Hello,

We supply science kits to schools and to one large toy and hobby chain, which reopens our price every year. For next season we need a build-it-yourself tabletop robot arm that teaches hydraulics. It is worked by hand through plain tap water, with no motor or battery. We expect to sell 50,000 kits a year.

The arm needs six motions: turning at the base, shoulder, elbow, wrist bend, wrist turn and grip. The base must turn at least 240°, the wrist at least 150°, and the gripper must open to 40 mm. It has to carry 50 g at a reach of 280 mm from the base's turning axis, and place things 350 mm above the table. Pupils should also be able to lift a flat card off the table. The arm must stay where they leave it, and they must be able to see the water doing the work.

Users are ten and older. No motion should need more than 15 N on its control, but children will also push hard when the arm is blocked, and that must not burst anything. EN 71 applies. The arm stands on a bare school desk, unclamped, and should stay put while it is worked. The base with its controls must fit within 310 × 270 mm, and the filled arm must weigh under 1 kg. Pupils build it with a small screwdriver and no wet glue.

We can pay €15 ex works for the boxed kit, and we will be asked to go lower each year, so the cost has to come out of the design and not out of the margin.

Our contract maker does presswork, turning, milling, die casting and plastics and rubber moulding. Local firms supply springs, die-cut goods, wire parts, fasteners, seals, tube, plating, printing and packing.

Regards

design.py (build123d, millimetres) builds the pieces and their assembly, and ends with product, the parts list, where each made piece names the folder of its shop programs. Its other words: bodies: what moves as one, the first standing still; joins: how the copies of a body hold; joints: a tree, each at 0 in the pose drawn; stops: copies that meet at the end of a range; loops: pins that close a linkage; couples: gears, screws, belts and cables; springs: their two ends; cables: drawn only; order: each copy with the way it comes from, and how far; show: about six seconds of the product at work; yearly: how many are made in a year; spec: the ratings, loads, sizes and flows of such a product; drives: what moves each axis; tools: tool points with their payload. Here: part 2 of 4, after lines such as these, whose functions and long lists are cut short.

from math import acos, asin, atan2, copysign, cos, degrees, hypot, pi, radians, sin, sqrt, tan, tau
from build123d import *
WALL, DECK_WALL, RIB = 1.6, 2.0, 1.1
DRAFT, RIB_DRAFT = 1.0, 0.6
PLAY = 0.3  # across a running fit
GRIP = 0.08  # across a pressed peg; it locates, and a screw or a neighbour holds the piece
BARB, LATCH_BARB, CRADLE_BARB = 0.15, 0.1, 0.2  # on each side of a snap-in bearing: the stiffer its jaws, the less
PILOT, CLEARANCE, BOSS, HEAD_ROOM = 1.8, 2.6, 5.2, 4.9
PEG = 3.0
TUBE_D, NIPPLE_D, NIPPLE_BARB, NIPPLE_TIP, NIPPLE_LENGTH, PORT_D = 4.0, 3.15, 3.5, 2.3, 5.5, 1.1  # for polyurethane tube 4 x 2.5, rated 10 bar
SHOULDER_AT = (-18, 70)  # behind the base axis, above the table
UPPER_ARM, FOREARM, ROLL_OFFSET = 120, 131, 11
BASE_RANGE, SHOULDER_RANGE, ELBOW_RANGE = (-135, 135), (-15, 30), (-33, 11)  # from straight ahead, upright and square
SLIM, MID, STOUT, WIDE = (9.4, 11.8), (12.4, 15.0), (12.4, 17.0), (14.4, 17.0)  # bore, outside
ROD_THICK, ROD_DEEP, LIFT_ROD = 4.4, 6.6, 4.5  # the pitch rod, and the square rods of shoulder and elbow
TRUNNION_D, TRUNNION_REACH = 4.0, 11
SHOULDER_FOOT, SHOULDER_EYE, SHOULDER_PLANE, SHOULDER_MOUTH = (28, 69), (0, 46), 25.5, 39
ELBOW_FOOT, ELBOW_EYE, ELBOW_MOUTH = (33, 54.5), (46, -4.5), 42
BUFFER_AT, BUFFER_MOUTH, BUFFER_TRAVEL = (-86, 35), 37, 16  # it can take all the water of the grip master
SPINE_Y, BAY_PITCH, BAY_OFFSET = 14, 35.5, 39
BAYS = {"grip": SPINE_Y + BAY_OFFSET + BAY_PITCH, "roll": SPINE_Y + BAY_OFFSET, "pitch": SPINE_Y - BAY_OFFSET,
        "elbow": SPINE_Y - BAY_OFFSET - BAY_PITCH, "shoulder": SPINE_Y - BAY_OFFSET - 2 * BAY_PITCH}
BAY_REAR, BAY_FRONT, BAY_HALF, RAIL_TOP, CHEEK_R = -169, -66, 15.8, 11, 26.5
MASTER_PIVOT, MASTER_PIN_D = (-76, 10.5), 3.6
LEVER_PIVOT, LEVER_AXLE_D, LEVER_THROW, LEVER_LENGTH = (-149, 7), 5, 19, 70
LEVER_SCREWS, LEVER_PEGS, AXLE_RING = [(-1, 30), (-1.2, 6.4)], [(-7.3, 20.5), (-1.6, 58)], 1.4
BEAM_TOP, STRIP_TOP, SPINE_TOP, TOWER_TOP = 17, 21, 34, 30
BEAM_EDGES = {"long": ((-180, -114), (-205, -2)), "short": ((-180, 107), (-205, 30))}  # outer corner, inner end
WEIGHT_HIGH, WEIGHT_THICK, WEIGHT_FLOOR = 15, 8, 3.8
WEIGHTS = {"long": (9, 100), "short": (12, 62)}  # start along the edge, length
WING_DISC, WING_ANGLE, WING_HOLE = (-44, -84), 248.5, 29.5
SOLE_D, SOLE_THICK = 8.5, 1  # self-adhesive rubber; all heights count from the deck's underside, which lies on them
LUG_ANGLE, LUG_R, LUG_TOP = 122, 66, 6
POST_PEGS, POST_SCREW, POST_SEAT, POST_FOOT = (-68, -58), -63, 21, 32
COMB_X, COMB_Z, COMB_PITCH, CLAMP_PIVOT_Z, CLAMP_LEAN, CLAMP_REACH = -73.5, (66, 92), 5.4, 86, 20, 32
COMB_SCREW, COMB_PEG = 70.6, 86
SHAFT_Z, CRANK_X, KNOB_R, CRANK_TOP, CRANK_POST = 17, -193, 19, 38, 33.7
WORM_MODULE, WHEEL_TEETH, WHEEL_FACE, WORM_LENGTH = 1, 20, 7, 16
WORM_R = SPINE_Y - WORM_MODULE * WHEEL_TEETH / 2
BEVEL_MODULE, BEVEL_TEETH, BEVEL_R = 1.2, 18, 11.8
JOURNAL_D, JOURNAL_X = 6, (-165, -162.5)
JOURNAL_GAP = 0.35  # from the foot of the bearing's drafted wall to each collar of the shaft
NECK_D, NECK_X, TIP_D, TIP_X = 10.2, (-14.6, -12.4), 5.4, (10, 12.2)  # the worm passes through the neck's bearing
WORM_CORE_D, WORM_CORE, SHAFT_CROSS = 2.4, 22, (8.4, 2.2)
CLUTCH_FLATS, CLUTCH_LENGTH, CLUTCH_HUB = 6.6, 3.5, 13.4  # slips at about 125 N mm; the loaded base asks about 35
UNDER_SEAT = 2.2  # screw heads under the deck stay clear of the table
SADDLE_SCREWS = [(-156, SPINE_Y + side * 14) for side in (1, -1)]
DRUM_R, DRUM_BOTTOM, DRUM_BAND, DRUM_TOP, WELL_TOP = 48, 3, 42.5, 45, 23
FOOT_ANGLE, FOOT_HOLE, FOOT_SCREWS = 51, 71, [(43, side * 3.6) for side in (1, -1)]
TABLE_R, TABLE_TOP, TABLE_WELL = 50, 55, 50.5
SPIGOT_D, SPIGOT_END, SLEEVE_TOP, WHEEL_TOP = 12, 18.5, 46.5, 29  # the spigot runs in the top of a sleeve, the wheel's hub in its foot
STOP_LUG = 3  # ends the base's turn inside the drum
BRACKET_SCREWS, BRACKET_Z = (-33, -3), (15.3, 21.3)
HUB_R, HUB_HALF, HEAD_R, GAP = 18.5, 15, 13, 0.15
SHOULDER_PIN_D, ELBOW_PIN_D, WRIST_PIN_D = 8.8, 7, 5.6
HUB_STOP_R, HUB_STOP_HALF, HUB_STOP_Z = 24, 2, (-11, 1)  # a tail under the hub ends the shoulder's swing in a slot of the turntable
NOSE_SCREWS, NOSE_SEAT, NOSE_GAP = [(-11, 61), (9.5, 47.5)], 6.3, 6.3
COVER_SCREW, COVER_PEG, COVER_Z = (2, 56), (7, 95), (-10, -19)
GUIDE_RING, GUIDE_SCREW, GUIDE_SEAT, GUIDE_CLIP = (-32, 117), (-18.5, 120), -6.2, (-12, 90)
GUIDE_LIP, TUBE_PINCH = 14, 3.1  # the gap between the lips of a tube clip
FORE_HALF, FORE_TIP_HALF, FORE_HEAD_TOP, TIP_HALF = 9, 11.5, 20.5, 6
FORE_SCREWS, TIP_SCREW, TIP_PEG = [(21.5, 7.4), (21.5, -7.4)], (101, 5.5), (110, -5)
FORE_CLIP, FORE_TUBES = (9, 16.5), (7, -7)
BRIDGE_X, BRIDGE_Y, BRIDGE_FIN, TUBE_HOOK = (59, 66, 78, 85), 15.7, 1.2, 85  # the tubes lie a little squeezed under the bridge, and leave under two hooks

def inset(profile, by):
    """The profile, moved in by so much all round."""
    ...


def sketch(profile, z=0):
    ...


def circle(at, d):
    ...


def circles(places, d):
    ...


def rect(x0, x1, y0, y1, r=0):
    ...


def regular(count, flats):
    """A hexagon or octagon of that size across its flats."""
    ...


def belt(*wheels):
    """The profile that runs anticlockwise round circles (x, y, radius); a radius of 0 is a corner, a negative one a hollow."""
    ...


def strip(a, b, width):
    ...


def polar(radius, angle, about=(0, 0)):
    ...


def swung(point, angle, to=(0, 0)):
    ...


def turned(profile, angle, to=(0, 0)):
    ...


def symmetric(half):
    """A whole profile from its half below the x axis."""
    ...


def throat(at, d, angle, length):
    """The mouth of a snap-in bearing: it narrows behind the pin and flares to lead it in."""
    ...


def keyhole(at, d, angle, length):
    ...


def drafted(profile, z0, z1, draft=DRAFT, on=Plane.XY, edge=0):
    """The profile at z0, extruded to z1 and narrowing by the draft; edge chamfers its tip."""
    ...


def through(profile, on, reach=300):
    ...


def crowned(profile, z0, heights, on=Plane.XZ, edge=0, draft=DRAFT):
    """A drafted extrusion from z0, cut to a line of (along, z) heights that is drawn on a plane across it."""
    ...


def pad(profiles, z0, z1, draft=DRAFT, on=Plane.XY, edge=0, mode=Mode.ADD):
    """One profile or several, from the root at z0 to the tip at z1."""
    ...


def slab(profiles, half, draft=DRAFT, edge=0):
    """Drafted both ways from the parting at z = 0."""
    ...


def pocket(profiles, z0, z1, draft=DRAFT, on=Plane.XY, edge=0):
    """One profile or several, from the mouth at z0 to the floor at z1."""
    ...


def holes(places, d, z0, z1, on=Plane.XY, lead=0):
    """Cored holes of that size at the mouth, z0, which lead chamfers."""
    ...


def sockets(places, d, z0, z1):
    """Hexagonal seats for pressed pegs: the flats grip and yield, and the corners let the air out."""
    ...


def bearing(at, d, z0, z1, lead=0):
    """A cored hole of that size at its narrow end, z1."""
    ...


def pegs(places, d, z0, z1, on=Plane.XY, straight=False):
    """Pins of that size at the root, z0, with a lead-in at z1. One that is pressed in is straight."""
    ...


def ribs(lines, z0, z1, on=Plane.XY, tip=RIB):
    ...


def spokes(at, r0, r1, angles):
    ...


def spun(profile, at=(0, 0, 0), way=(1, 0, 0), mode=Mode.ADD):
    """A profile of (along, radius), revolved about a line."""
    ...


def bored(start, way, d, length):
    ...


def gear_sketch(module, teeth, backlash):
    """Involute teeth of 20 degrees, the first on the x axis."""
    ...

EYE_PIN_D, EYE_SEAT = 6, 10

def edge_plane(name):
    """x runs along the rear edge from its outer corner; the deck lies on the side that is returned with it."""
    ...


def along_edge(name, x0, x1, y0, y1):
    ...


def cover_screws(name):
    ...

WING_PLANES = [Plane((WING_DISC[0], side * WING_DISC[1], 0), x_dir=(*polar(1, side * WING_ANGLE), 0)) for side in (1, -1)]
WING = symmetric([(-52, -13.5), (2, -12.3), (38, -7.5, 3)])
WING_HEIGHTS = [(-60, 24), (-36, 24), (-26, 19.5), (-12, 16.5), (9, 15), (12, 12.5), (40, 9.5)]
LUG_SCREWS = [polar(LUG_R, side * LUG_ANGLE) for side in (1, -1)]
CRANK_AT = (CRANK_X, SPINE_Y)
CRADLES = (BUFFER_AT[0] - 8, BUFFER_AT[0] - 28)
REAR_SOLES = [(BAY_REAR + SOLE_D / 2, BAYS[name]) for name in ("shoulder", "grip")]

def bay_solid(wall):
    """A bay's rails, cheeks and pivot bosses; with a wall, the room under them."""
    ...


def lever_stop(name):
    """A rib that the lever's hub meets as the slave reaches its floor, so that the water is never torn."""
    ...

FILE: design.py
def make_deck():
    w, rows = DECK_WALL, [(0, y, 0) for y in BAYS.values()]
    (right, right_end), (left, left_end) = BEAM_EDGES.values()
    outer_right, outer_left = BAYS["shoulder"] - BAY_HALF, BAYS["grip"] + BAY_HALF
    beam = [(BAY_REAR + 1, outer_right + 0.5), (BAY_REAR + 1, outer_left - 0.5), left, left_end, right_end, right]
    web = [(BAY_FRONT - 1, outer_right + 3), (-54, outer_right + 3), (-30, -45), (-30, 45), (-53, outer_left - 1), (BAY_FRONT - 1, outer_left - 1)]
    tower = belt((CRANK_X, SPINE_Y, 19), (-160, SPINE_Y - 15.5, 0), (-160, SPINE_Y + 15.5, 0))
    seat, sector = circle((0, 0), 2 * DRUM_R + 8.6), [(0, 0), (-23, -58), (-70, -58), (-70, 58), (-23, 58)]
    spine = lambda x0, x1, half: rect(x0, x1, SPINE_Y - half, SPINE_Y + half)
    window = symmetric([(BAY_REAR + w, -8), (-123.5, -8), (-121, -12.5), (-103, -12.5), (-100, -9.3), (BAY_FRONT - w - 0.5, -9.3)])
    ring = belt((*LEVER_PIVOT, 4.8), (LEVER_PIVOT[0] - 5, 0, 0), (LEVER_PIVOT[0] + 5, 0, 0))
    with BuildPart() as deck:
        # outside
        pad(beam, 0, BEAM_TOP, RIB_DRAFT)
        for name, (corner, end) in BEAM_EDGES.items():
            inward = 10.5 if name == "long" else 10
            pad([(corner[0] + 0.4, corner[1] - copysign(0.3, corner[1])), (corner[0] + inward, corner[1] - copysign(3, corner[1])), (end[0] + 17, end[1]), (end[0] + 0.4, end[1])], BEAM_TOP, STRIP_TOP, 12)
        pad(tower, 0, TOWER_TOP, RIB_DRAFT, edge=1)
        pocket(spine(CRANK_X - 20, CRANK_X - 18.85, 5), 0, TOWER_TOP, 0)  # a flat for the gate
        pad(spine(BAY_REAR - 1, -42, 20), 0, 23, RIB_DRAFT, edge=1.2)
        add(crowned(spine(-161, -42, 10.8), 0, [(-170, SPINE_TOP), (-90, SPINE_TOP), (-86, 30), (-30, 30)], draft=RIB_DRAFT))
        pad(rect(POST_PEGS[0] - 4.2, POST_PEGS[1] + 4, -4.2, 4.2), 0, POST_FOOT, RIB_DRAFT)
        pad(web, 0, RAIL_TOP - 0.5, RIB_DRAFT)
        add(drafted(seat, -1, 31) & drafted(sector, 0, 32, RIB_DRAFT))
        for plane in WING_PLANES:
            add(plane * crowned(WING, 0, WING_HEIGHTS, edge=0.8))
            pad(circle((0, 0), 21.5), 12, 18, on=plane)
            pocket(circle((0, 0), 17.5), 18, 16.8, on=plane)
            pad(circle((0, 0), 14), 16, 20, on=plane, edge=1.5)
            ribs([((-34, y), (-14, y)) for y in (-9, 9)], 15, 22.5, plane, 1.6)
            pad(rect(-36, -22, -3, 3), 17, 23, 5, plane)
        with Locations(rows):
            add(bay_solid(0))
            add(drafted(rect(BAY_REAR, BAY_FRONT, -BAY_HALF - AXLE_RING, BAY_HALF + AXLE_RING), 0, 15, RIB_DRAFT) & through(ring, Plane.XZ))
        ribs([((BAY_FRONT - 0.5, y), (-50, y)) for y in (BAYS["grip"] - BAY_PITCH / 2, BAYS["shoulder"] + BAY_PITCH / 2)], 10, 13.5, tip=1.8)
        ribs([((BAY_FRONT - 0.5, y), (-42, y)) for y in (BAYS["pitch"] - BAY_PITCH / 2,)], 10, 13.5, tip=1.8)
        gaps = [BAYS["grip"] - BAY_PITCH / 2, BAYS["elbow"] + BAY_PITCH / 2, BAYS["shoulder"] + BAY_PITCH / 2, SPINE_Y + 21.5, SPINE_Y - 21.5]
        pad([rect(-122, BAY_FRONT - 0.5, y - 2.8, y + 2.8) for y in gaps], 5, 7, 0)
        # hollowed from below
        with Locations(rows):
            add(bay_solid(w), mode=Mode.SUBTRACT)
            pocket(window, 0, 36, RIB_DRAFT)
            pocket(rect(BAY_REAR - 1, BAY_REAR + 4, -7.7, 7.7), 36, BEAM_TOP, RIB_DRAFT)
            pocket(rect(BAY_REAR + w - 0.2, BAY_REAR + 4, -7.5, 7.5), BEAM_TOP, 0, RIB_DRAFT)  # the cavity forms this face of the rear wall
            pocket(rect(BAY_REAR + w + 1, LEVER_PIVOT[0] + 12, w - BAY_HALF - 0.7, BAY_HALF - w + 0.7), 0, 2.4, 20)  # leads the brake pads in
        pocket(inset([(BAY_REAR + w, y) for _, y in beam[:2]] + beam[2:], w), 0, BEAM_TOP - w, RIB_DRAFT)
        pocket(inset([(BAY_FRONT - w, y) if x < BAY_FRONT else (x, y) for x, y in web], w), 0, RAIL_TOP - 0.5 - w, RIB_DRAFT)
        pocket(belt((CRANK_X, SPINE_Y, 19 - w), (JOURNAL_X[0], SPINE_Y - 13.7, 0), (JOURNAL_X[0], SPINE_Y + 13.7, 0)), 0, 20, RIB_DRAFT)
        pocket([rect(JOURNAL_X[1], -38, SPINE_Y + a, SPINE_Y + b) for a, b in ((10.4, 18), (-18, -10.4))], 0, 23 - w, RIB_DRAFT)
        for plane in WING_PLANES:
            add(plane * crowned(inset(WING, w), 0, [(x, z - w - 0.1) for x, z in WING_HEIGHTS]), mode=Mode.SUBTRACT)
            pocket(circle((0, 0), 9.5), 10, 18, on=plane)
        add(drafted(spine(JOURNAL_X[1], -44, 8.5), 0, 36, RIB_DRAFT) - drafted(seat, -1, 37), mode=Mode.SUBTRACT)
        # the seat for the drum
        add(drafted(inset(seat, 0.6), 23, 0, RIB_DRAFT) & drafted(inset(sector, 0.4), 23, 0, RIB_DRAFT))
        pocket(circle((0, 0), 2 * DRUM_R + 3), 0, 40, RIB_DRAFT)
        pocket([turned(rect(40, LUG_R + 6.5, -6.6, 6.6), side * LUG_ANGLE) for side in (1, -1)], 0, LUG_TOP)
        pad(circles(LUG_SCREWS, BOSS + 0.8), 22.3, LUG_TOP)
        holes(LUG_SCREWS, PILOT, LUG_TOP, LUG_TOP + 8)
        # ribs
        truss = [-150 + 10.5 * k for k in range(9)]
        ribs([((a, SPINE_Y + side * (14.2 - 4.6 * (-1) ** k)), (b, SPINE_Y + side * (14.2 + 4.6 * (-1) ** k))) for side in (1, -1) for k, (a, b) in enumerate(zip(truss, truss[1:]))], 21.5, 1)
        ribs([((BAY_FRONT - 0.5, y), (x, y)) for y, x in ((gaps[0], -50.8), (gaps[1], -40), (gaps[2], -53.4))], 9, 1)
        add([lever_stop(name) for name in BAYS])
        pad(circles(REAR_SOLES, SOLE_D - 0.2), 0, w)
        for plane in WING_PLANES:
            ribs([((22, -8.6), (22, 8.6))], 10.5, 0, plane)
            ribs(spokes((WING_HOLE, 0), 4, 9.6, (42, -42)), 9, 0, plane)
            ribs(spokes((WING_HOLE, 0), 4, 11.4, (132, -132)), 10, 0, plane)
            pad(circle((WING_HOLE, 0), 9.5), 9.5, 0, on=plane)
            pocket(circle((WING_HOLE, 0), 6.4), 12, 4, on=plane)
            holes([(WING_HOLE, 0)], 3.4, 0, 5, plane)
            pocket(rect(12.5, 20.5, -1, 1), 14, 9, on=plane)
        # the channel for the shaft, its rear bearing and the crank's post
        pocket(spine(-56, -40, 5.5), 0, SHAFT_Z + 5)
        pocket(spine(CRANK_X + 5.5, JOURNAL_X[0], 13), 0, 36, RIB_DRAFT)
        pocket(circle(CRANK_AT, 32), TOWER_TOP, 22)
        pad(circle(CRANK_AT, 8), 20, SHAFT_Z + 9)
        pegs([CRANK_AT], JOURNAL_D, SHAFT_Z + 9, CRANK_POST)
        holes([CRANK_AT], PILOT, CRANK_POST, CRANK_POST - 9.2)
        pocket(belt((SPINE_Y, SHAFT_Z, (JOURNAL_D + PLAY) / 2), (SPINE_Y - 3.5, -1, 0), (SPINE_Y + 3.5, -1, 0)), JOURNAL_X[0] - 1, JOURNAL_X[1] + 1, 0, Plane.YZ)
        pocket(spine(JOURNAL_X[0] - 0.5, -152, 17.5), 0, WEIGHT_FLOOR)
        pad([rect(x - 2.6, x + 2.6, y - 4.6, y + 4.6) for x, y in SADDLE_SCREWS], 21.5, WEIGHT_FLOOR, RIB_DRAFT)
        holes(SADDLE_SCREWS, PILOT, WEIGHT_FLOOR, 20)
        pad(spine(-142, -139, 9), 29.5, 32.5, 0)
        pad([spine(x - 1.2, x + 1.2, 8.4) for x in CRADLES], 26.5, BUFFER_AT[1] + 3.5, RIB_DRAFT)
        pocket(circle((SPINE_Y, BUFFER_AT[1]), SLIM[1] + 0.05), CRADLES[0] + 2, CRADLES[1] - 2, 0, Plane.YZ)
        pocket(spine(CRADLES[1] - 2, CRADLES[0] + 2, SLIM[1] / 2 - CRADLE_BARB), BUFFER_AT[1], 40, 0)
        sockets([(x, 0) for x in POST_PEGS], 4, POST_FOOT, 20)
        bearing((POST_SCREW, 0), CLEARANCE, POST_SEAT - 1, POST_FOOT)
        # the weights' channels and cover bosses
        for name, (start, length) in WEIGHTS.items():
            plane, side = edge_plane(name)
            pocket(along_edge(name, start - 0.3, start + length + 0.3, w - 0.1, w + WEIGHT_THICK + 0.5), 0, WEIGHT_FLOOR + WEIGHT_HIGH + 0.1, RIB_DRAFT, plane)
            pad([along_edge(name, x, x + 1.8, 1, w + WEIGHT_THICK) for x in (start - 2, start + length + 0.2)], BEAM_TOP - 1, WEIGHT_FLOOR, RIB_DRAFT, plane)
            pad(circles(cover_screws(name), BOSS + 0.3), BEAM_TOP - 1, WEIGHT_FLOOR, RIB_DRAFT, plane)
            holes(cover_screws(name), PILOT, WEIGHT_FLOOR, 12, plane)
            slots = ((0.26, 0.54), (0.62, 0.9)) if name == "long" else ((0.3, 0.8),)
            ends = [(start + a * length, start + b * length) for a, b in slots]
            pocket([[(a, side * 9), (a + 3, side * 4.5), (b - 3, side * 4.5), (b, side * 9)] for a, b in ends], STRIP_TOP, BEAM_TOP, 5, plane)
            pocket(circles([(x, side * 6.4) for x in (ends[0][0] - 4, *(b + 4 for _, b in ends))], 3.6), STRIP_TOP, STRIP_TOP - 0.5, 20, plane)
        pocket([[(-184.5, -10), (-175.8, -60), (-178, -10)], [(-184, 37), (-177.5, 37), (-175.5, 72)]], BEAM_TOP, BEAM_TOP - 0.6, 0)
        # the masters' pins and the levers' bearings
        with Locations(rows):
            pad([rect(MASTER_PIVOT[0] - 1.85, MASTER_PIVOT[0] + 1.85, *sorted((side * 9.2, side * (BAY_HALF - 1)))) for side in (1, -1)], 17.5, MASTER_PIVOT[1], RIB_DRAFT)
            pocket(rect(MASTER_PIVOT[0] - 2.2, MASTER_PIVOT[0] + 2.2, -9.4, 9.4), 20, MASTER_PIVOT[1] - 1, RIB_DRAFT)  # the cavity's way down to the pins
            for side in (1, -1):
                pegs([MASTER_PIVOT], MASTER_PIN_D, side * (BAY_HALF - 1), side * 4, Plane.XZ)
            pocket(keyhole(LEVER_PIVOT, LEVER_AXLE_D, -90, 8), -BAY_HALF - AXLE_RING - 0.1, BAY_HALF + AXLE_RING + 0.1, 0, Plane.XZ)
    return deck.part


def make_sole():
    with BuildPart() as sole:
        pad(circle((0, 0), SOLE_D), 0, SOLE_THICK, 0)
    return sole.part


def weight(name):
    start, length = WEIGHTS[name]
    pad(along_edge(name, start, start + length, DECK_WALL + 0.2, DECK_WALL + 0.2 + WEIGHT_THICK), WEIGHT_FLOOR, WEIGHT_FLOOR + WEIGHT_HIGH, 0)


def make_long_weight():
    with BuildPart() as bar:
        weight("long")
    return bar.part


def make_short_weight():
    with BuildPart() as bar:
        weight("short")
    return bar.part


def weight_cover(name):
    (start, length), side, screws = WEIGHTS[name], edge_plane(name)[1], cover_screws(name)
    pad([along_edge(name, start - 1.5, start + length + 1, DECK_WALL + 0.3, DECK_WALL + WEIGHT_THICK - 0.5), *[rect(x - 4, x + 4, *sorted((side * 5, y + side * 2.9))) for x, y in screws]], WEIGHT_FLOOR, UNDER_SEAT, 0)
    pocket([along_edge(name, start + a * length, start + b * length, 4.2, 7.6) for a, b in ((0.08, 0.36), (0.54, 0.8))], 0, WEIGHT_FLOOR, 0)
    holes(screws, CLEARANCE, 0, WEIGHT_FLOOR)


def make_long_weight_cover():
    with BuildPart() as cover:
        weight_cover("long")
    return cover.part


def make_short_weight_cover():
    with BuildPart() as cover:
        weight_cover("short")
    return cover.part


# ================================================================ base drive
def make_shaft_saddle():
    """Closes the shaft's rear bearing from below."""
    with BuildPart() as saddle:
        pad(rect(JOURNAL_X[0], -152.4, SPINE_Y - 17.2, SPINE_Y + 17.2, 1), UNDER_SEAT + WALL, UNDER_SEAT, 0)
        pad(rect(JOURNAL_X[0], JOURNAL_X[1], SPINE_Y - 3.3, SPINE_Y + 3.3), UNDER_SEAT + WALL, SHAFT_Z - 1.5)
        pocket(circle((SPINE_Y, SHAFT_Z), JOURNAL_D + PLAY), JOURNAL_X[0] - 1, JOURNAL_X[1] + 1, 0, Plane.YZ)
        holes(SADDLE_SCREWS, CLEARANCE, 0, 5)
    return saddle.part


SHAFT_END, SHAFT_END_D, PINION_WEB, PINION_BACK, WORM_END = CRANK_X + 9, 4.4, 12, 25, TIP_X[1] + 0.9


def worm_solid():
    """One right-hand start; its crest faces +y at x = 0."""
    lead, tip, root = pi * WORM_MODULE, WORM_R + WORM_MODULE, WORM_R - 1.25 * WORM_MODULE
    half = lambda r: 360 / lead * (lead / 4 - 0.07 - (r - WORM_R) * tan(radians(20)))
    flank = lambda side: Edge.make_spline([Vector(*polar(r, side * half(r))) for r in (root + (tip - root) * k / 6 for k in range(7))])
    section = Face(Wire([flank(-1), Edge.make_three_point_arc(polar(tip, -half(tip)), (tip, 0), polar(tip, half(tip))), flank(1),
                         Edge.make_three_point_arc(polar(root, half(root)), (-root, 0), polar(root, -half(root)))]))
    turn, turns = Solid.extrude_linear_with_rotation(section, (0, 0, 0), (0, 0, lead), 360), round(WORM_LENGTH / lead)
    return [Plane.YZ * Pos(0, 0, (k - turns / 2) * lead) * Rot(0, 0, 180 * turns) * turn for k in range(turns)]


def make_worm_shaft():
    r, back, neck = JOURNAL_D / 2, CRANK_X + PINION_BACK, NECK_X[0] - 1.5
    end = round(WORM_LENGTH / (pi * WORM_MODULE)) * pi * WORM_MODULE / 2
    arm, web = (size / 2 for size in SHAFT_CROSS)
    rear, front = JOURNAL_X[0] - JOURNAL_GAP, JOURNAL_X[1] + JOURNAL_GAP
    with BuildPart() as shaft:
        spun([(SHAFT_END, 0), (SHAFT_END, SHAFT_END_D / 2 - 0.4), (SHAFT_END + 0.4, SHAFT_END_D / 2), (back, SHAFT_END_D / 2), (back + 0.1, 5), (rear - 0.1, 5),
              (rear, r), (front, r), (front + 0.1, 5), (JOURNAL_X[1] + 1.8, 5), (JOURNAL_X[1] + 2, 0)])
        pad(regular(8, CLUTCH_FLATS + GRIP), back + 0.2, back - CLUTCH_LENGTH, 0, Plane.YZ, edge=0.4)
        for side in (1, -1):
            pocket(rect(back - 4, front + 0.25, -0.9, 0.9), side * 5.2, side * 0.8)
        slab(rect(JOURNAL_X[1] + 1, neck - 1, -arm, arm), web, 0)
        slab(rect(JOURNAL_X[1] + 1, neck - 1, -web, web), arm)
        spun([(neck - 1.2, 0), (neck - 1, NECK_D / 2), (NECK_X[1] + 0.4, NECK_D / 2), (NECK_X[1] + 1.4, TIP_D / 2 + 0.6), (-end, TIP_D / 2), (-end, 0)])
        for side in (1, -1):
            pocket(rect(neck + 0.2, NECK_X[1] + 0.2, -1.4, 1.4), side * 5.3, side * 1.5)
        add(worm_solid())
        spun([(end, 0), (end, TIP_D / 2), (WORM_END - 0.4, TIP_D / 2), (WORM_END, TIP_D / 2 - 0.4), (WORM_END, 0)])
        bored((WORM_END, 0, 0), (-1, 0, 0), WORM_CORE_D, WORM_CORE)
    return shaft.part


def bevel_gear(back):
    """A mitre gear whose apex is the origin: gaps cut into the rim of a drum that reaches up to back."""
    pitch, m = BEVEL_MODULE * BEVEL_TEETH / 2, BEVEL_MODULE
    face = (pitch - m * sqrt(0.5)) / (pitch + m * sqrt(0.5))
    spun([(8.6, 0), (8.6, 7), (8.5 * face, 8.5), (BEVEL_R * face, BEVEL_R), (back, BEVEL_R + (back - 10) * tan(radians(DRAFT))), (back, 0)], way=(0, 0, 1))
    gap = symmetric([(-1.25 * m, -0.5 * m), (0, -0.87 * m), (m, -1.3 * m), (1.4 * m, -1.5 * m)])
    cone = lambda s: Plane((pitch * s, 0, pitch * s), x_dir=(1, 0, -1), z_dir=(1, 0, 1)) * sketch([(x * s, y * s) for x, y in gap]).outer_wire()
    with PolarLocations(0, BEVEL_TEETH):
        add(Solid.make_loft([cone(0.6), cone(1.3)], True), mode=Mode.SUBTRACT)


def make_crank_pinion():
    """Four spring fingers grip the shaft's octagon; they click past it at the base's stops and spare the worm."""
    slit = CLUTCH_FLATS * tan(pi / 8) / 2 + 0.2
    with BuildPart() as pinion:
        bevel_gear(PINION_BACK)
        pocket(circle((0, 0), 2 * BEVEL_R - 3.2), PINION_BACK, 16)
        pocket(circle((0, 0), 16.2), 16, PINION_WEB)
        pad(circle((0, 0), CLUTCH_HUB), PINION_WEB, PINION_BACK)
        pocket(regular(8, CLUTCH_FLATS), PINION_BACK, PINION_BACK - CLUTCH_LENGTH - 0.4, 0)
        holes([(0, 0)], CLUTCH_FLATS - 0.3, PINION_BACK, PINION_WEB)
        pocket([rect(-7, 7, -slit, slit), rect(-slit, slit, -7, 7)], PINION_BACK, PINION_WEB, RIB_DRAFT)
        bearing((0, 0), SHAFT_END_D + PLAY, PINION_WEB, 8, lead=0.3)
    return pinion.part


KNOB_PIN_D, KNOB_PIN, KNOB_FLOOR, KNOB_HIGH = 5.2, 9.3, 9, 20
KNOB_AT = polar(KNOB_R, 0)


def make_crank_disc():
    """Its origin is the gears' apex."""
    top, under = CRANK_TOP - SHAFT_Z, TOWER_TOP + 2 - SHAFT_Z
    outline = belt((0, 0, 16), (*KNOB_AT, 8))
    with BuildPart() as disc:
        pad(outline, under, top, edge=0.8)
        pocket(inset(outline, WALL), under, top - 2)
        bevel_gear(top - 1)
        spun([(top, 0), (top, 10.2), (16.3, 9.6), (12.5, 6.6), (12.5, 0)], way=(0, 0, 1), mode=Mode.SUBTRACT)
        pad(circle((0, 0), 9.6), 12, top - 4.6)
        ribs(spokes((0, 0), 4.4, 10.2, range(10, 360, 40)), 12, top - 4.8)
        pocket(circle((0, 0), 8.4), 8, 9.1, 0)
        holes([(0, 0)], JOURNAL_D + PLAY, 9.1, top, lead=0.3)
        pegs([KNOB_AT], KNOB_PIN_D, top, top + KNOB_PIN)
        holes([KNOB_AT], PILOT, top + KNOB_PIN, top)
    return disc.part


def make_crank_knob():
    oval = belt((0, -6, 3), (0.01, 0, 5.8), (0, 6, 3), (-0.01, 0, 5.8))
    with BuildPart() as knob:
        pad(oval, 0.1, KNOB_HIGH, edge=0.6)
        holes([(0, 0)], KNOB_PIN_D + PLAY, 0.1, KNOB_FLOOR, lead=0.3)
        pocket(circle((0, 0), 8.6), KNOB_HIGH, KNOB_FLOOR, RIB_DRAFT)
        holes([(0, -5.9), (0, 5.9)], 3.2, 0.1, KNOB_FLOOR - WALL)
    return knob.part


SPIGOT_KEY, SPIGOT_RIB = 8.6, 2  # the cross that keys the wheel to the turntable
WHEEL_SEAT = SPIGOT_END - 2


def spigot_d(z):
    """The spigot, its sleeve and the wheel's hub follow one draft."""
    return SPIGOT_D + 2 * (z - SLEEVE_TOP) * tan(radians(RIB_DRAFT))


def spigot_key(play=0):
    arm, web = (SPIGOT_KEY + play) / 2, (SPIGOT_RIB + play) / 2
    return [circle((0, 0), BOSS + 0.2 + play), rect(-arm, arm, -web, web), rect(-web, web, -arm, arm)]


def make_worm_wheel():
    low, high = SHAFT_Z - WHEEL_FACE / 2, SHAFT_Z + WHEEL_FACE / 2
    with BuildPart() as wheel:
        extrude(Plane.XY.offset(low) * gear_sketch(WORM_MODULE, WHEEL_TEETH, 0.15), WHEEL_FACE, (0, 0, 1))
        pad(circle((0, 0), 15), high, WELL_TOP - 0.2)
        pad(circle((0, 0), spigot_d(WELL_TOP) + 0.05), WELL_TOP - 0.2, WHEEL_TOP - 0.1, RIB_DRAFT, edge=0.5)
        pad(circle((0, 0), 13), low, SHAFT_Z - 8)
        pocket(circle((0, 0), 10), SHAFT_Z - 8, WHEEL_SEAT)
        pocket(spigot_key(0.05), WHEEL_TOP, SPIGOT_END, RIB_DRAFT)
        holes([(0, 0)], CLEARANCE, WHEEL_SEAT, SPIGOT_END)
    return wheel.part


STOP_ANGLE = 180 - BASE_RANGE[1]
LUG_SEAT = LUG_TOP - WALL
FOOT_SEAT = 7


def make_drum():
    w, floor = DECK_WALL, DRUM_BOTTOM + DECK_WALL
    channel = rect(-DRUM_R - 2, TIP_X[0], SPINE_Y - 5.5, SPINE_Y + 5.5)
    feet = [side * FOOT_ANGLE for side in (1, -1)]
    with BuildPart() as drum:
        pad(circle((0, 0), 2 * DRUM_R), DRUM_BAND, DRUM_BOTTOM, RIB_DRAFT, edge=1)
        pad(circle((0, 0), 2 * DRUM_R), DRUM_BAND, DRUM_TOP, 0)
        add(drafted(circle((0, 0), 2 * DRUM_R + 2.4), DRUM_BAND, DRUM_BAND - 6) & drafted([(0, 0), (-22, -56), (60, -56), (60, 56), (-22, 56)], DRUM_BAND, 30))
        pad([turned(rect(46, DRUM_R + 1.6, -3, 3), angle) for angle in (0, 90, -90)], DRUM_BAND, DRUM_BOTTOM + 1, RIB_DRAFT)
        for angle in feet:  # pilasters over the feet
            add(Rot(0, 0, angle) * crowned(rect(44, DRUM_R + 5.5, -9.5, 9.5), DRUM_BAND, [(30, DRUM_BOTTOM), (70, DRUM_BOTTOM)], draft=RIB_DRAFT))
            pocket(turned(rect(DRUM_R + 1.3, DRUM_R + 3.7, -7.6, 7.6), angle), DRUM_BAND, FOOT_SEAT + 4, RIB_DRAFT)
        for side in (1, -1):  # lugs that carry the deck
            pad(turned(rect(44, DRUM_R + 0.9, -6.6, 6.6), side * LUG_ANGLE), DRUM_BOTTOM, DRUM_BAND, RIB_DRAFT)
            pad(turned(rect(42, LUG_R + 6, -6.2, 6.2, 2), side * LUG_ANGLE), 0, LUG_TOP)
            pocket(turned(rect(50, LUG_R + 4.2, -4.4, 4.4, 1), side * LUG_ANGLE), 0, LUG_SEAT)
        pocket(circle((0, 0), 2 * (DRUM_R - w) + 0.1), DRUM_TOP, floor, RIB_DRAFT)
        # the well for the worm and its wheel
        pad([circle((0, 0), 31), rect(-44.5, TIP_X[1], SPINE_Y - 7.5, SPINE_Y + 7.5)], floor - 1, WELL_TOP + w, RIB_DRAFT)
        add(drafted(rect(-50, -40, SPINE_Y - 7.5, SPINE_Y + 7.5), floor - 1, WELL_TOP + w, RIB_DRAFT) & drafted(circle((0, 0), 2 * DRUM_R - 2), 0, 30, 0))
        pad(circle((0, 0), SPIGOT_D + 4.4), WELL_TOP + 1, SLEEVE_TOP, RIB_DRAFT)
        ribs(spokes((0, 0), 7, DRUM_R - 1.4, (0, 85, -85, 130, -130, 190)), floor - 1, 39)
        for side in (1, -1):  # the turntable's stops
            plane = Plane((0, 0, 0), x_dir=(*polar(1, side * STOP_ANGLE), 0))
            pad(rect(39, DRUM_R - 1.2, *sorted((-side * (STOP_LUG / 2 - 0.4), -side * (STOP_LUG / 2 + 2.2)))), floor - 1, DRUM_TOP - 0.5, RIB_DRAFT, plane)
        pocket([circle((0, 0), 27), channel], DRUM_BOTTOM, WELL_TOP, RIB_DRAFT)
        holes([(0, 0)], SPIGOT_D + PLAY, SLEEVE_TOP, WELL_TOP - 1, lead=0.4)
        pad(rect(*NECK_X, SPINE_Y - 6.5, SPINE_Y + 6.5), WELL_TOP + 0.5, SHAFT_Z - 7, RIB_DRAFT)
        for d, (x0, x1) in ((NECK_D, NECK_X), (TIP_D, TIP_X)):  # closed bearings on both sides of the worm
            holes([(SPINE_Y, SHAFT_Z)], d + PLAY, x0 - 1, x1 + 1.5, Plane.YZ)
        for angle in feet:  # sockets for the feet
            screws = [swung(at, angle) for at in FOOT_SCREWS]
            pad(turned(rect(37, DRUM_R - 0.5, -9, 9), angle), floor - 1, FOOT_SEAT + w)
            pad(circles(screws, BOSS + 0.6), FOOT_SEAT, FOOT_SEAT + 9)
            pocket(turned(rect(38.8, 60, -7.3, 7.3), angle), DRUM_BOTTOM, FOOT_SEAT)
            holes(screws, PILOT, FOOT_SEAT, FOOT_SEAT + 7.5)
        holes(LUG_SCREWS, CLEARANCE, 0, LUG_TOP)
    return drum.part


def make_foot():
    outline = symmetric([(39.1, -7.1), (54, -7.1), (FOOT_HOLE + 7, -6.5, 3)])
    heights = [(30, FOOT_SEAT), (DRUM_R + 5.7, FOOT_SEAT), (DRUM_R + 5.9, 16), (58, 16), (62, 12), (80, 9)]
    with BuildPart() as foot:
        add(crowned(outline, 0, heights))
        add(crowned(inset(outline, WALL - 0.4), 0, [(30, FOOT_SEAT - WALL), (55.4, FOOT_SEAT - WALL), (55.8, 14), (57, 14), (61, 10.3), (80, 7.3)]), mode=Mode.SUBTRACT)
        pad(circle((FOOT_HOLE, 0), 8.2), 9.6, 0)
        ribs(spokes((FOOT_HOLE, 0), 3.5, 7.5, (42, -42)), 8.9, 0, tip=1)
        ribs(spokes((FOOT_HOLE, 0), 3.5, 8, (132, -132)), 10.2, 0, tip=1)
        pocket(circle((FOOT_HOLE, 0), 5.8), 12, 4)
        holes([(FOOT_HOLE, 0)], 3.4, 0, 5)
        pocket(rect(60, 66, -0.9, 0.9), 15, 9)
        holes(FOOT_SCREWS, CLEARANCE, 0, FOOT_SEAT)
    return foot.part


BRACKET_MID = sum(BRACKET_Z) / 2


def make_turntable():
    under, foot_x = TABLE_TOP - WALL, SHOULDER_FOOT[0]
    well = rect(-38.6, 6, -BRACKET_Z[1] - 0.3, BRACKET_Z[1] + 0.3, 1)
    swing = radians(SHOULDER_RANGE[1] - SHOULDER_RANGE[0]) / 2
    slot = [(SHOULDER_AT[0] + side * ((SHOULDER_AT[1] - z) * tan(swing) + HUB_STOP_HALF / cos(swing)), z) for side, z in ((-1, 48.5), (1, 48.5), (1, 51), (-1, 51))]
    lug = belt((foot_x - 11, TABLE_TOP - 1, 0), (foot_x + 5.6, TABLE_TOP - 1, 0), (foot_x - 0.6, SHOULDER_FOOT[1] + 0.5, 5.9))
    with BuildPart() as table:
        spun([(43, DRUM_R + PLAY), (43, TABLE_R), (46.3, TABLE_R - 0.1), (46.8, TABLE_R - 1), (TABLE_TOP, TABLE_R - 1.2, 1), (TABLE_TOP, 44.5), (TABLE_TOP - 0.5, 44.2), (TABLE_TOP - 0.5, 43.2), (TABLE_TOP, 42.9), (TABLE_TOP, 0),
              (under, 0), (under, 46.7), (DRUM_TOP + 0.05, 46.9), (DRUM_TOP + 0.05, DRUM_R + PLAY)], way=(0, 0, 1))
        pad(inset(well, -WALL), under + 0.2, TABLE_WELL - WALL)
        pad(rect(-47.2, -40.5, -11, 11, 1.5), under + 0.5, 66, edge=0.8)  # the block behind the hub
        pocket([rect(-45.4, -42.2, *sorted((side * 1.9, side * 9.2))) for side in (1, -1)], under - 1, 64.2)
        for side in (1, -1):  # forked lugs for the shoulder barrel
            y = -SHOULDER_PLANE + side * 7.9
            add(drafted(rect(0, 50, y - 1.7, y + 1.7), TABLE_TOP - 1, 80, RIB_DRAFT) & through(lug, Plane.XZ))
        pocket(keyhole(SHOULDER_FOOT, TRUNNION_D, 90, 9), 12, 40, 0, Plane.XZ)
        pad(circle((0, 0), spigot_d(TABLE_WELL - 1)), TABLE_WELL - 1, WHEEL_TOP, RIB_DRAFT, edge=0.5)
        pad(spigot_key(), WHEEL_TOP, SPIGOT_END, RIB_DRAFT)
        holes([(0, 0)], PILOT, SPIGOT_END, WHEEL_TOP)
        ribs(spokes((0, 0), 6.5, 47, (0, 35, -25)) + spokes((0, 0), 22.5, 47, (90,)), under + 0.2, 49)
        pad(rect(-46, -40, -STOP_LUG / 2 - 0.2, STOP_LUG / 2 + 0.2), under + 0.2, DRUM_TOP - 4)
        pocket(well, TABLE_TOP, TABLE_WELL)
        holes([(0, 0)], SPIGOT_D - 2 * DECK_WALL, TABLE_WELL, WHEEL_TOP + DECK_WALL)
        pocket(slot, HUB_STOP_Z[0] - 0.4, HUB_STOP_Z[1] + 0.4, 0, Plane.XZ)
        pocket([rect(-34, foot_x + 3, -SHOULDER_PLANE - 2.7, -SHOULDER_PLANE + 2.2), rect(-27, -6, 26, 29.5)], TABLE_TOP, under - 0.1, 0)
        holes([(x, side * BRACKET_MID) for x in BRACKET_SCREWS for side in (1, -1)], CLEARANCE, TABLE_WELL, 45)
    return table.part


def shoulder_bracket(side):
    inner, outer = (side * z for z in BRACKET_Z)
    outline = belt((*SHOULDER_AT, 19), (-38.1, TABLE_WELL, 0), (5.5, TABLE_WELL, 0), (5.6, TABLE_TOP + 0.1, 0), (14, TABLE_TOP + 0.1, 0), (13.5, 59, 0), (5, 64, 0))
    pad(outline, inner, outer, edge=0.7)
    pocket(belt((*SHOULDER_AT, 17), (-36.2, 60, 0), (3, 60, 0)), inner, outer - side * 2.4)
    pocket(belt((*SHOULDER_AT, 15.5), (-33.5, 59, 0), (1, 59, 0)), outer, outer - side * 0.8, 20)
    pocket(rect(BRACKET_SCREWS[0] + 3, BRACKET_SCREWS[1] - 3, TABLE_WELL + WALL, 58.2), inner, outer - side * WALL)
    pad(circle(SHOULDER_AT, 18), outer - side, outer, 20)
    pad(circle(SHOULDER_AT, 16.6), outer - side * 2, outer - side * 3.2)
    pad(circle(SHOULDER_AT, SHOULDER_PIN_D + 4), outer - side * 2, inner)
    pocket(circle(SHOULDER_AT, 13.4), outer, outer - side * WALL)
    holes([SHOULDER_AT], SHOULDER_PIN_D + PLAY + 0.05, outer - side * WALL, inner, lead=0.3)
    for x in BRACKET_SCREWS:
        bored((x, TABLE_WELL, side * BRACKET_MID), (0, 1, 0), PILOT, 8)


def make_right_bracket():
    with BuildPart() as bracket:
        shoulder_bracket(1)
    return bracket.part


def make_left_bracket():
    with BuildPart() as bracket:
        shoulder_bracket(-1)
    return bracket.part


# ================================================================ tube holders
COMB_BACK = COMB_X + TUBE_D / 2 + 3.6
COMB_HALF = 2.5 * COMB_PITCH + 0.7
CLAMP_PIN_D, POST_PILOT = 3, 8
COMB_SEAT = COMB_X - COMB_BACK + WALL


def make_post():
    rings = [(-62, 49), (-60.5, 77)]
    with BuildPart() as post:
        slab(rect(POST_PEGS[0] - 4, POST_PEGS[1] + 4, POST_FOOT, POST_FOOT + 2), 4.5)
        slab([[(-66.5, POST_FOOT + 1), (-57, POST_FOOT + 1), (-58, 50), (-56, 58), (-56.5, 77), (-64.5, 77), (-64.5, 56), (-66, 50)]], 3.5)
        slab([(COMB_BACK, 67.5), (-63, 67), (-63, 82), (-65.5, 91), (COMB_BACK, 91)], 3)
        slab(circles(rings, 10.6), 4.5)
        for side in (1, -1):
            pocket(rect(-62.8, -58, 56.5, 68), side * 3.6, side * 0.8)
            pocket(rect(-64.4, -59.2, 36, 42.5), side * 3.6, side * 2.4)
            pocket(circles(rings, 7.4), side * 4.5, 0)
        pad(strip(polar(4.2, 130, rings[0]), polar(4.2, -50, rings[0]), 1.1), -1.4, 1.4, 0)
        pegs([(x, 0) for x in POST_PEGS], 4 + GRIP, -POST_FOOT - 1, 8 - POST_FOOT, Plane.XZ)
        pegs([(COMB_PEG, 0)], PEG + GRIP, COMB_BACK + 1, COMB_BACK - 3.3, Plane.YZ)
        bored((POST_SCREW, POST_FOOT, 0), (0, 1, 0), PILOT, POST_PILOT)
        bored((COMB_BACK, COMB_SCREW, 0), (1, 0, 0), PILOT, POST_PILOT)
    return post.part


def make_comb():
    """Five channels; x runs across them, y along them, and z = 0 is the tubes' middle."""
    back = COMB_X - COMB_BACK
    flank = turned(throat((0, 0), CLAMP_PIN_D, 0, 5)[1:3], CLAMP_LEAN / 2)
    fin = turned(symmetric([(0, flank[0][1]), *flank]), 90 + CLAMP_LEAN / 2, (CLAMP_PIVOT_Z, 0))  # in the clamp's mouth, it ends the swing both ways
    with BuildPart() as comb:
        pad(rect(-COMB_HALF, COMB_HALF, *COMB_Z), -TUBE_D / 2 - 0.1, back)
        ribs([(((k - 2.5) * COMB_PITCH, COMB_Z[0]), ((k - 2.5) * COMB_PITCH, COMB_Z[1])) for k in range(6)], -TUBE_D / 2 - 0.1, 2.8, tip=1.2)
        pocket([rect(a, b, COMB_Z[0] + WALL, COMB_Z[1] - WALL) for a, b in ((4, COMB_HALF - WALL), (WALL - COMB_HALF, -4))], back, back + 1.9)
        sockets([(0, COMB_PEG)], PEG, back, back + 3.6)
        pocket(rect(-3.5, 3.5, COMB_SCREW - 2.6, COMB_SCREW + 2.6), 3, -TUBE_D / 2 - 0.1, 0)
        holes([(0, COMB_SCREW)], HEAD_ROOM, -TUBE_D / 2 - 0.1, COMB_SEAT)
        holes([(0, COMB_SCREW)], CLEARANCE, COMB_SEAT, back)
        for side in (1, -1):
            pegs([(CLAMP_PIVOT_Z, 0)], CLAMP_PIN_D, side * (COMB_HALF - 0.6), side * (COMB_HALF + 4), Plane.YZ)
            pad(fin, side * (COMB_HALF - 0.6), side * (COMB_HALF + 3.6), 0, Plane.YZ)
    return comb.part


def make_comb_clamp():
    """It swings with the tubes, from upright to leaning back; its origin is the middle of its pivots."""
    inner, outer = COMB_HALF + 0.25, COMB_HALF + 4.2
    half = [(-inner, -9), (-inner - 1.6, -10), (-outer, -6), (-outer, CLAMP_REACH + 0.5), (3.2 - outer, CLAMP_REACH + 4)]
    frame = half + [(-x, y) for x, y in half[::-1]] + [(inner, CLAMP_REACH - 5), (-inner, CLAMP_REACH - 5)]
    with BuildPart() as clamp:
        slab(frame, 3.9, edge=0.5)
        pocket([rect((k - 2) * COMB_PITCH - 2.1, (k - 2) * COMB_PITCH + 2.1, CLAMP_REACH - 6, CLAMP_REACH + 5) for k in range(5)], 4, -2.1, RIB_DRAFT)
        pocket([rect((k - 2) * COMB_PITCH - 1.7, (k - 2) * COMB_PITCH + 1.7, CLAMP_REACH - 1.5, CLAMP_REACH + 5) for k in range(5)], -4, -3.3, 0)
        pocket(keyhole((0, 0), CLAMP_PIN_D, -90, 5), -outer - 1, outer + 1, 0, Plane.YZ)
    return clamp.part


CLIP_PITCH = 4.1


def make_bundle_clip():
    half = 2.5 * CLIP_PITCH + 0.2
    with BuildPart() as clip:
        slab(rect(-half - WALL, half + WALL, -3.7, 3.7, 3), 2.5, 0)
        pocket(rect(-half, half, -2.1, 2.1, 2), -3, 3, 0)
        pocket(strip((half - 5, 1.5), (half - 2.5, 4.2), 1.2), -3, 3, 0)
    return clip.part


# ================================================================ upper arm
# Drawn from the side: x forward, y along the arm, z to the right. The origin is the shoulder.
ELBOW_AT = (0, UPPER_ARM)
UPPER_OUTLINE = belt((0, 0, HUB_R), (15.5, 38, 0), (14, 100, 0), (*ELBOW_AT, HEAD_R), (-17, 102, 0), (-15.5, 38, 0))
UPPER_PARTING, UPPER_HEAD, CAP_SEAT = -5, -21, -17
PIN_SEAT = HUB_HALF - 1

def make_upper_arm():
    right, left = [(-25, HUB_HALF), (35, HUB_HALF), (41, -GAP), (140, -GAP)], [(-25, -HUB_HALF), (35.5, -HUB_HALF), (37.5, COVER_Z[0]), (101.2, COVER_Z[0]), (101.6, UPPER_HEAD), (140, UPPER_HEAD)]
    inner = inset(UPPER_OUTLINE, WALL + 0.3)
    room = lambda y0, y1, z0, z1: drafted(inner, z0, z1, RIB_DRAFT) & drafted(rect(-30, 30, y0, y1), z0, z1)
    tail = [(r * tan(radians(sum(SHOULDER_RANGE) / 2)) + side * HUB_STOP_HALF, -r) for side, r in ((-1, HUB_STOP_R), (1, HUB_STOP_R), (1, HUB_R - 1.2), (-1, HUB_R - 1.2))]
    with BuildPart() as arm:
        add(crowned(UPPER_OUTLINE, UPPER_PARTING, right, Plane.YZ, draft=RIB_DRAFT))
        add(crowned(UPPER_OUTLINE, UPPER_PARTING, left, Plane.YZ, draft=RIB_DRAFT))
        chamfer([e for e in arm.faces().sort_by(Axis.Z)[0].edges() if e.center().Y > 102], 1.2)
        for z in HUB_STOP_Z:
            pad(tail, UPPER_PARTING, z, RIB_DRAFT)
        for z in (-GAP - 0.8, COVER_Z[0] + 0.3):  # the raised pad on the front edge
            pad([(13.5, 81), (15.6, 84), (15.4, 94), (13.2, 97)], UPPER_PARTING, z)
        pad(belt((*GUIDE_SCREW, 3.4), (-11, 114, 0), (-11, 124, 0)), -8, -15)
        add([room(-25, 33, HUB_HALF, 0.8), room(-25, 33, -HUB_HALF, -0.8), room(103.4, 140, -GAP, UPPER_HEAD + WALL)], mode=Mode.SUBTRACT)
        add(room(34.8, 99.6, -HUB_HALF, 12) & through([(30, -20), (105, -20), (105, -GAP - WALL), (39.8, -GAP - WALL), (35, 10), (30, 10)], Plane.YZ), mode=Mode.SUBTRACT)
        for side in (1, -1):  # the hub
            ribs(spokes((0, 0), 2, HUB_R - 0.9, (10, 170, 220, 270, 320)) + [((0, 2), (0, 34))], 0, side * (PIN_SEAT - 3))
            ribs([((x, 17), (x, 34)) for x in (-9, 9)] + [((-16, 17.5), (16, 17.5))], 0, side * (HUB_HALF - 1))
            pad(circle((0, 0), 5.9), 0, side * PIN_SEAT, RIB_DRAFT)
            holes([(0, 0)], PILOT, side * PIN_SEAT, side * 1)
        # the head
        pad(circle(ELBOW_AT, 18.4), UPPER_HEAD + 1, CAP_SEAT + WALL)
        pad(circle(ELBOW_AT, ELBOW_PIN_D + 4), CAP_SEAT, -GAP, RIB_DRAFT)
        ribs(spokes(ELBOW_AT, 5, HEAD_R - 1, (20, 90, 160)) + [((x / 3, UPPER_ARM - 4.5), (x, 102.6)) for x in (-7, 7)], UPPER_HEAD + 1, -1)
        pocket(circle(ELBOW_AT, 15.4), UPPER_HEAD, CAP_SEAT)
        bearing(ELBOW_AT, ELBOW_PIN_D + 0.2, -GAP, CAP_SEAT, lead=0.4)
        # the waist: a sunk panel, ribs and bosses
        panel = rect(-4, 6, 68, 94)
        pad(inset(panel, -1.4), -1, -GAP - 3.6)
        pocket(panel, -GAP, -GAP - 2, 35)
        ribs([((-15, y), (13.5, y)) for y in (42.5, 65)] + [((-15.5, 80), (-4.8, 80)), ((6.8, 80), (13.5, 80))], -1, COVER_Z[0] + 0.5)
        pad(circle(COVER_PEG, 6.2), -1, COVER_Z[0])
        sockets([COVER_PEG], PEG, COVER_Z[0], -4.5)
        pad(circles(NOSE_SCREWS, BOSS + 0.2), -1, NOSE_SEAT + 2)
        holes(NOSE_SCREWS, PILOT, NOSE_SEAT + 2, -0.2)
        holes([COVER_SCREW], CLEARANCE, 0, -3)
        holes([GUIDE_SCREW], PILOT, -8, -15)
    return arm.part


def make_upper_arm_cover():
    (rim, top), (x, y) = COVER_Z, ELBOW_FOOT
    outline = belt((-15.4, 38, 0), (15.4, 38, 0), (16, 44.5, 0), (x, y, 8), (14.6, 67, 0), (13.9, 101, 0), (-16.9, 101, 0))
    panel = [(-7, 50), (5, 50), (5, 94), (-7, 94)]
    with BuildPart() as cover:
        pad(outline, rim, top, edge=1.8)
        pocket(inset(outline, WALL), rim, top + WALL, edge=1)
        pad(inset(panel, -1.2), top + 1, top + 4.2, 20)
        pocket(panel, top, top + 2.6, 42)
        pocket(rect(-2.5, 0.5, 66, 88), top, top + 5, 0)
        pad(circle(ELBOW_FOOT, 8), top + 1, -NOSE_GAP)
        holes([ELBOW_FOOT], TRUNNION_D + PLAY, -NOSE_GAP, top + 2.6, lead=0.4)
        pocket(circle(ELBOW_FOOT, 9.5), top, top + 0.7, 20)
        pad(circle(COVER_SCREW, BOSS + 0.4), top + 3.5, -GAP - WALL, RIB_DRAFT)
        holes([COVER_SCREW], PILOT, -GAP - WALL, -14)
        pad(circle(COVER_PEG, 4.6), top + 1, rim)
        pegs([COVER_PEG], PEG + GRIP, rim, -5, straight=True)
    return cover.part


NOSE_TOP = 17


def make_nose_bracket():
    x, y = ELBOW_FOOT
    outline = belt((-15, 42, 0), (20, 42, 0), (x, y, 8), (-15, 66, 0))
    raised = belt((-7, 51.6, 0), (10, 51.6, 0), (21, 43.4, 0), (x, y, 7.8), (-7, 65.2, 0))
    with BuildPart() as nose:
        pad(outline, -GAP, EYE_SEAT, RIB_DRAFT)
        pad(raised, EYE_SEAT, NOSE_TOP, edge=1.4)
        pocket(inset(outline, WALL), -GAP, EYE_SEAT - WALL - 0.1, RIB_DRAFT)
        pocket(inset(raised, WALL), EYE_SEAT - 2, NOSE_TOP - WALL, edge=0.8)
        pocket([(-6, 70), (-6, 55), (14, 55), (14, 38), (50, 38), (50, 70)], -GAP, NOSE_GAP)
        pad(circle(ELBOW_FOOT, 8), NOSE_TOP - 1, NOSE_GAP)
        holes([ELBOW_FOOT], TRUNNION_D + PLAY, NOSE_GAP, NOSE_TOP - 2.6, lead=0.4)
        pocket(circle(ELBOW_FOOT, 9.5), NOSE_TOP, NOSE_TOP - 0.7, 20)
        pad(circle(SHOULDER_EYE, EYE_PIN_D + 3.2), EYE_SEAT, 2)
        holes([SHOULDER_EYE], EYE_PIN_D + PLAY, EYE_SEAT, 2, lead=0.4)
        holes(NOSE_SCREWS, CLEARANCE, EYE_SEAT, 0)
        holes(NOSE_SCREWS, BOSS + 0.3, -GAP, NOSE_SEAT + 2)
    return nose.part


def make_tube_guide():
    """The rigid brace behind the elbow, with the clip for the shoulder and elbow tubes."""
    knee = [(-14.6, 126.5), (-38, 123.5, 2), (-40.5, 116, 2), (-31, 104), (-17.4, 90), (-17.4, 99), (-27, 111), (-26, 119), (-22.5, 119), (-20, 115.4), (-14.6, 116.5)]
    leg = [(-19, 97), (-19.5, 90), (-18, 66.6), (-9.5, 66.6), (-8, 93), (-13, 97)]
    x, y = GUIDE_CLIP
    with BuildPart() as guide:
        pad(knee, 0, 6)
        pad(knee, 0, -8)
        pad(leg, -GAP, 6)
        pad(circle(GUIDE_RING, 11.4), 0, 7)
        pad(circle(GUIDE_RING, 11.4), 0, -8.5)
        for z0, z1 in ((7, 0.8), (-8.5, -0.8)):
            pocket([[(-30.2, 110), (-19, 96.8), (-19, 94), (-29.8, 105.2), (-32.6, 108.8)][::-1], [(-25.2, 123.4), (-24.4, 120.6), (-22, 120.6), (-22, 123.8)]], z0, z1)
        pocket(circle(GUIDE_RING, 8), 7, -0.5)
        pocket(circle(GUIDE_RING, 8), -8.5, -0.5)
        pad(strip(polar(4.5, 125, GUIDE_RING), polar(4.5, -55, GUIDE_RING), 1.1), -1.5, 1.4, 0)
        pocket([(-16.3, 68.2), (-11, 68.2), (-10.2, 84), (-17.2, 84)], 6, 1.6)
        pocket(rect(-16.6, -10.2, 85.6, 93), -GAP, 4.4)
        ribs([((x + side * 3, y - 4.5), (x + side * 3, y + 3)) for side in (1, -1)], 5.5, GUIDE_LIP + 2, tip=1.5)
        pocket(rect(x - 2.4, x + 2.4, y - 3.2, y + 1.8), -GAP, GUIDE_LIP + 2, RIB_DRAFT)  # the lips are moulded through it
        pad([[(x + side * out, GUIDE_LIP + up) for out, up in ((2.6, -0.6), (2.6, 2), (2.2, 2), (TUBE_PINCH / 2, 0.8), (TUBE_PINCH / 2, 0.3))] for side in (1, -1)], -y - 1.6, 3 - y, 0, Plane.XZ)
        pocket(turned(rect(-2.55, 2.55, -2.55, 4.3, 2.3), 0, GUIDE_SCREW), 6, GUIDE_SEAT)
        holes([GUIDE_SCREW], CLEARANCE, GUIDE_SEAT, -8)
    return guide.part


def make_shoulder_pin():
    """One from each side; it slips over the hub's boss and turns in the bracket."""
    knob = BRACKET_Z[1] - WALL + 0.2
    with BuildPart() as pin:
        pad(circle((0, 0), 11.6), knob, 26.5, edge=0.9)
        pad(circle((0, 0), SHOULDER_PIN_D + 0.08), knob, PIN_SEAT - 2.8, RIB_DRAFT, edge=0.3)
        holes([(0, 0)], 5.75, PIN_SEAT - 2.8, PIN_SEAT)
        pocket(circle((0, 0), HEAD_ROOM), 26.5, PIN_SEAT + WALL, RIB_DRAFT)
        holes([(0, 0)], CLEARANCE, PIN_SEAT, PIN_SEAT + WALL)
    return pin.part


ELBOW_PIN_END = -CAP_SEAT + GAP


def make_elbow_pin():
    """Along x from its head; a key under the head locks it to the forearm."""
    top, r = -FORE_HEAD_TOP, ELBOW_PIN_D / 2
    with BuildPart() as pin:
        spun([(top - 4, 0), (top - 4, 8.8, 1), (top - 0.25, 8.8), (top, r + 1.5), (top, r), (ELBOW_PIN_END - 0.4, r), (ELBOW_PIN_END, r - 0.4), (ELBOW_PIN_END, 0)])
        spun([(top - 4, 0), (top - 4, 5.8), (top - 1.7, 5.2), (top - 1.7, 0)], mode=Mode.SUBTRACT)
        pad(rect(-6, 6, -0.8, 0.8), top - 1.5, top - 3.8, 0, Plane.YZ)
        slab(rect(top - 1, top + 3, 0, r + 1.2), 0.8, 0)
        for side in (1, -1):
            pocket([rect(x, x + 13, -1.4, 1.4, 1) for x in (top + 0.2, top + 14.8)], side * r, side * 0.8)
        bored((ELBOW_PIN_END, 0, 0), (-1, 0, 0), PILOT, 8)
    return pin.part


def make_elbow_cap():
    with BuildPart() as cap:
        pad(circle((0, 0), 14.8), 0, 4.2, edge=0.6)
        pocket(circle((0, 0), 8.5), 4.2, WALL, 25)
        holes([(0, 0)], CLEARANCE, 0, WALL)
    return cap.part


# ================================================================ forearm
# x runs from the elbow to the wrist.
FORE_TIP = [(102.5, -11.5), (120.5, -11.5, 1.5), (103.5, 17.5, 2), (94, 15.5), (88.5, 11.2)]
FORE_MOUTH = [(94.5, 9), (94.5, 22), (125, 22), (125, -9.7), (110, -9.7)]


def forearm_shell(side, outline, heights):
    boss = circle(ELBOW_EYE, 17)
    add(crowned(outline, 0, [(x, side * z) for x, z in heights], edge=1))
    pad(FORE_TIP, 0, side * FORE_TIP_HALF, edge=0.7)
    pad(boss, side * 6.5, side * 13.5, edge=0.8)
    add(crowned(inset(outline, WALL), 0, [(x, side * (z - WALL - 0.1)) for x, z in heights]), mode=Mode.SUBTRACT)
    pocket(inset(FORE_TIP, WALL), 0, side * (FORE_TIP_HALF - WALL))
    pocket(circle(ELBOW_EYE, 11.2), side * 6.4, side * (13.5 - WALL))
    pocket(FORE_MOUTH, 0, side * (TIP_HALF + 0.05))
    pocket(rect(ELBOW_EYE[0] - 12.3, ELBOW_EYE[0] + 4.7, -13, -7), 0, side * (LIFT_ROD / 2 + 0.5), 0)
    pad(circle(ELBOW_EYE, 7.4), side * 12.5, side * (LIFT_ROD / 2 + 0.2))
    holes([ELBOW_EYE], TRUNNION_D + PLAY, side * (LIFT_ROD / 2 + 0.2), side * (13.5 - WALL), lead=0.3)
    holes([(ELBOW_EYE[0], ELBOW_EYE[1] + 5.2)], 2.2, side * 13.5, side * 10)
    ribs([((x, -10.3), (x, 10.9)) for x in (58, 72, 86)] + [((58, y), (86, y)) for y in (-2.5, 4)], side * (FORE_HALF - 1), side * 1.5)
    a, b, c, d = BRIDGE_X
    pad([(a, 11.4), (d, 11.2), (c + 0.6, BRIDGE_Y + 1.4), (b - 0.6, BRIDGE_Y + 1.4)], 0, side * BRIDGE_FIN, 0)
    pad(rect(b, c, BRIDGE_Y, BRIDGE_Y + 1.4), side * BRIDGE_FIN, side * (BRIDGE_FIN + TUBE_D + 1), RIB_DRAFT)
    pad([(TUBE_HOOK + 1, BRIDGE_Y), (90.5, BRIDGE_Y, 1.8), (91.5, 12), (102, 16), (102, 17.2), (TUBE_HOOK + 2, 17.4), (TUBE_HOOK + 1, 16.8)], side * (FORE_TIP_HALF - 2.3), side * (FORE_TIP_HALF - 0.7), 0)
    pad(circles([TIP_SCREW], 7.6) + circles([TIP_PEG], 5.6), side * (FORE_TIP_HALF - 1), side * TIP_HALF)


def make_forearm():
    outline = belt((0, 0, HEAD_R), (106, -10.5, 0), (96, 11.5, 0))
    heights = [(-20, FORE_HEAD_TOP - 1.5), (13, FORE_HEAD_TOP - 1.5), (37, FORE_HALF), (125, FORE_HALF)]
    with BuildPart() as arm:
        forearm_shell(1, outline, heights)
        pad(circle((0, 0), 22), FORE_HEAD_TOP - 2, FORE_HEAD_TOP, 12)
        pad(circle((0, 0), ELBOW_PIN_D + 4.4), FORE_HEAD_TOP - 2, 0, RIB_DRAFT)
        ribs(spokes((0, 0), 5, HEAD_R - 1, (110, 180, 250, 310)), FORE_HEAD_TOP - 2.5, 0.5)
        bearing((0, 0), ELBOW_PIN_D + 0.18, FORE_HEAD_TOP, 0, lead=0.3)
        pocket(rect(0, ELBOW_PIN_D / 2 + 1.4, -0.85, 0.85), FORE_HEAD_TOP, FORE_HEAD_TOP - 3.3, 0)
        inside = crowned(inset(outline, 1.2), 0, [(x, z - 1.2) for x, z in heights])
        add([drafted(rect(x - 2.7, x + 2.7, *sorted((y - copysign(2.7, y), y + copysign(6, y)))), 17, 0) & inside for x, y in FORE_SCREWS])
        holes(FORE_SCREWS, PILOT, 0, 11)
        pad(circle(TIP_SCREW, BOSS), TIP_HALF, -TIP_HALF + 2, RIB_DRAFT)
        holes([TIP_SCREW], PILOT, -TIP_HALF + 2, 7)
        pocket(circle(TIP_SCREW, HEAD_ROOM), FORE_TIP_HALF, 8.5)
        pegs([TIP_PEG], PEG, TIP_HALF, -9)
        pocket(rect(FORE_CLIP[0] - 2, FORE_CLIP[0] + 2, 9, 15), 0, 9, 0)
    return arm.part


FORE_SEAT, TIP_SEAT = -2.2, -7


def make_forearm_cover():
    outline = [(18, -12.6, 2), (106, -10.5), (96, 11.5), (18, 12.7, 2)]
    with BuildPart() as cover:
        forearm_shell(-1, outline, [(10, 3.6), (25, 3.6), (38, FORE_HALF), (125, FORE_HALF)])
        pad([rect(x - 2.6, x + 2.6, *sorted((y - copysign(2.6, y), y + copysign(4.2, y)))) for x, y in FORE_SCREWS], -2.5, 0, 0)
        pocket(belt(*((*at, 2.9) for at in FORE_SCREWS)), -3.7, -3.1, 0)
        holes(FORE_SCREWS, CLEARANCE, 0, -4)
        holes(FORE_SCREWS, HEAD_ROOM, -6, FORE_SEAT)
        pad(circle(TIP_SCREW, BOSS - 0.3), -TIP_HALF, -TIP_HALF + 2, 0)
        pocket(circle(TIP_SCREW, HEAD_ROOM), -FORE_TIP_HALF, TIP_SEAT)
        holes([TIP_SCREW], CLEARANCE, -FORE_TIP_HALF, 0)
        holes([TIP_PEG], PEG - 0.1, -TIP_HALF, -9.6, lead=0.3)
    return cover.part
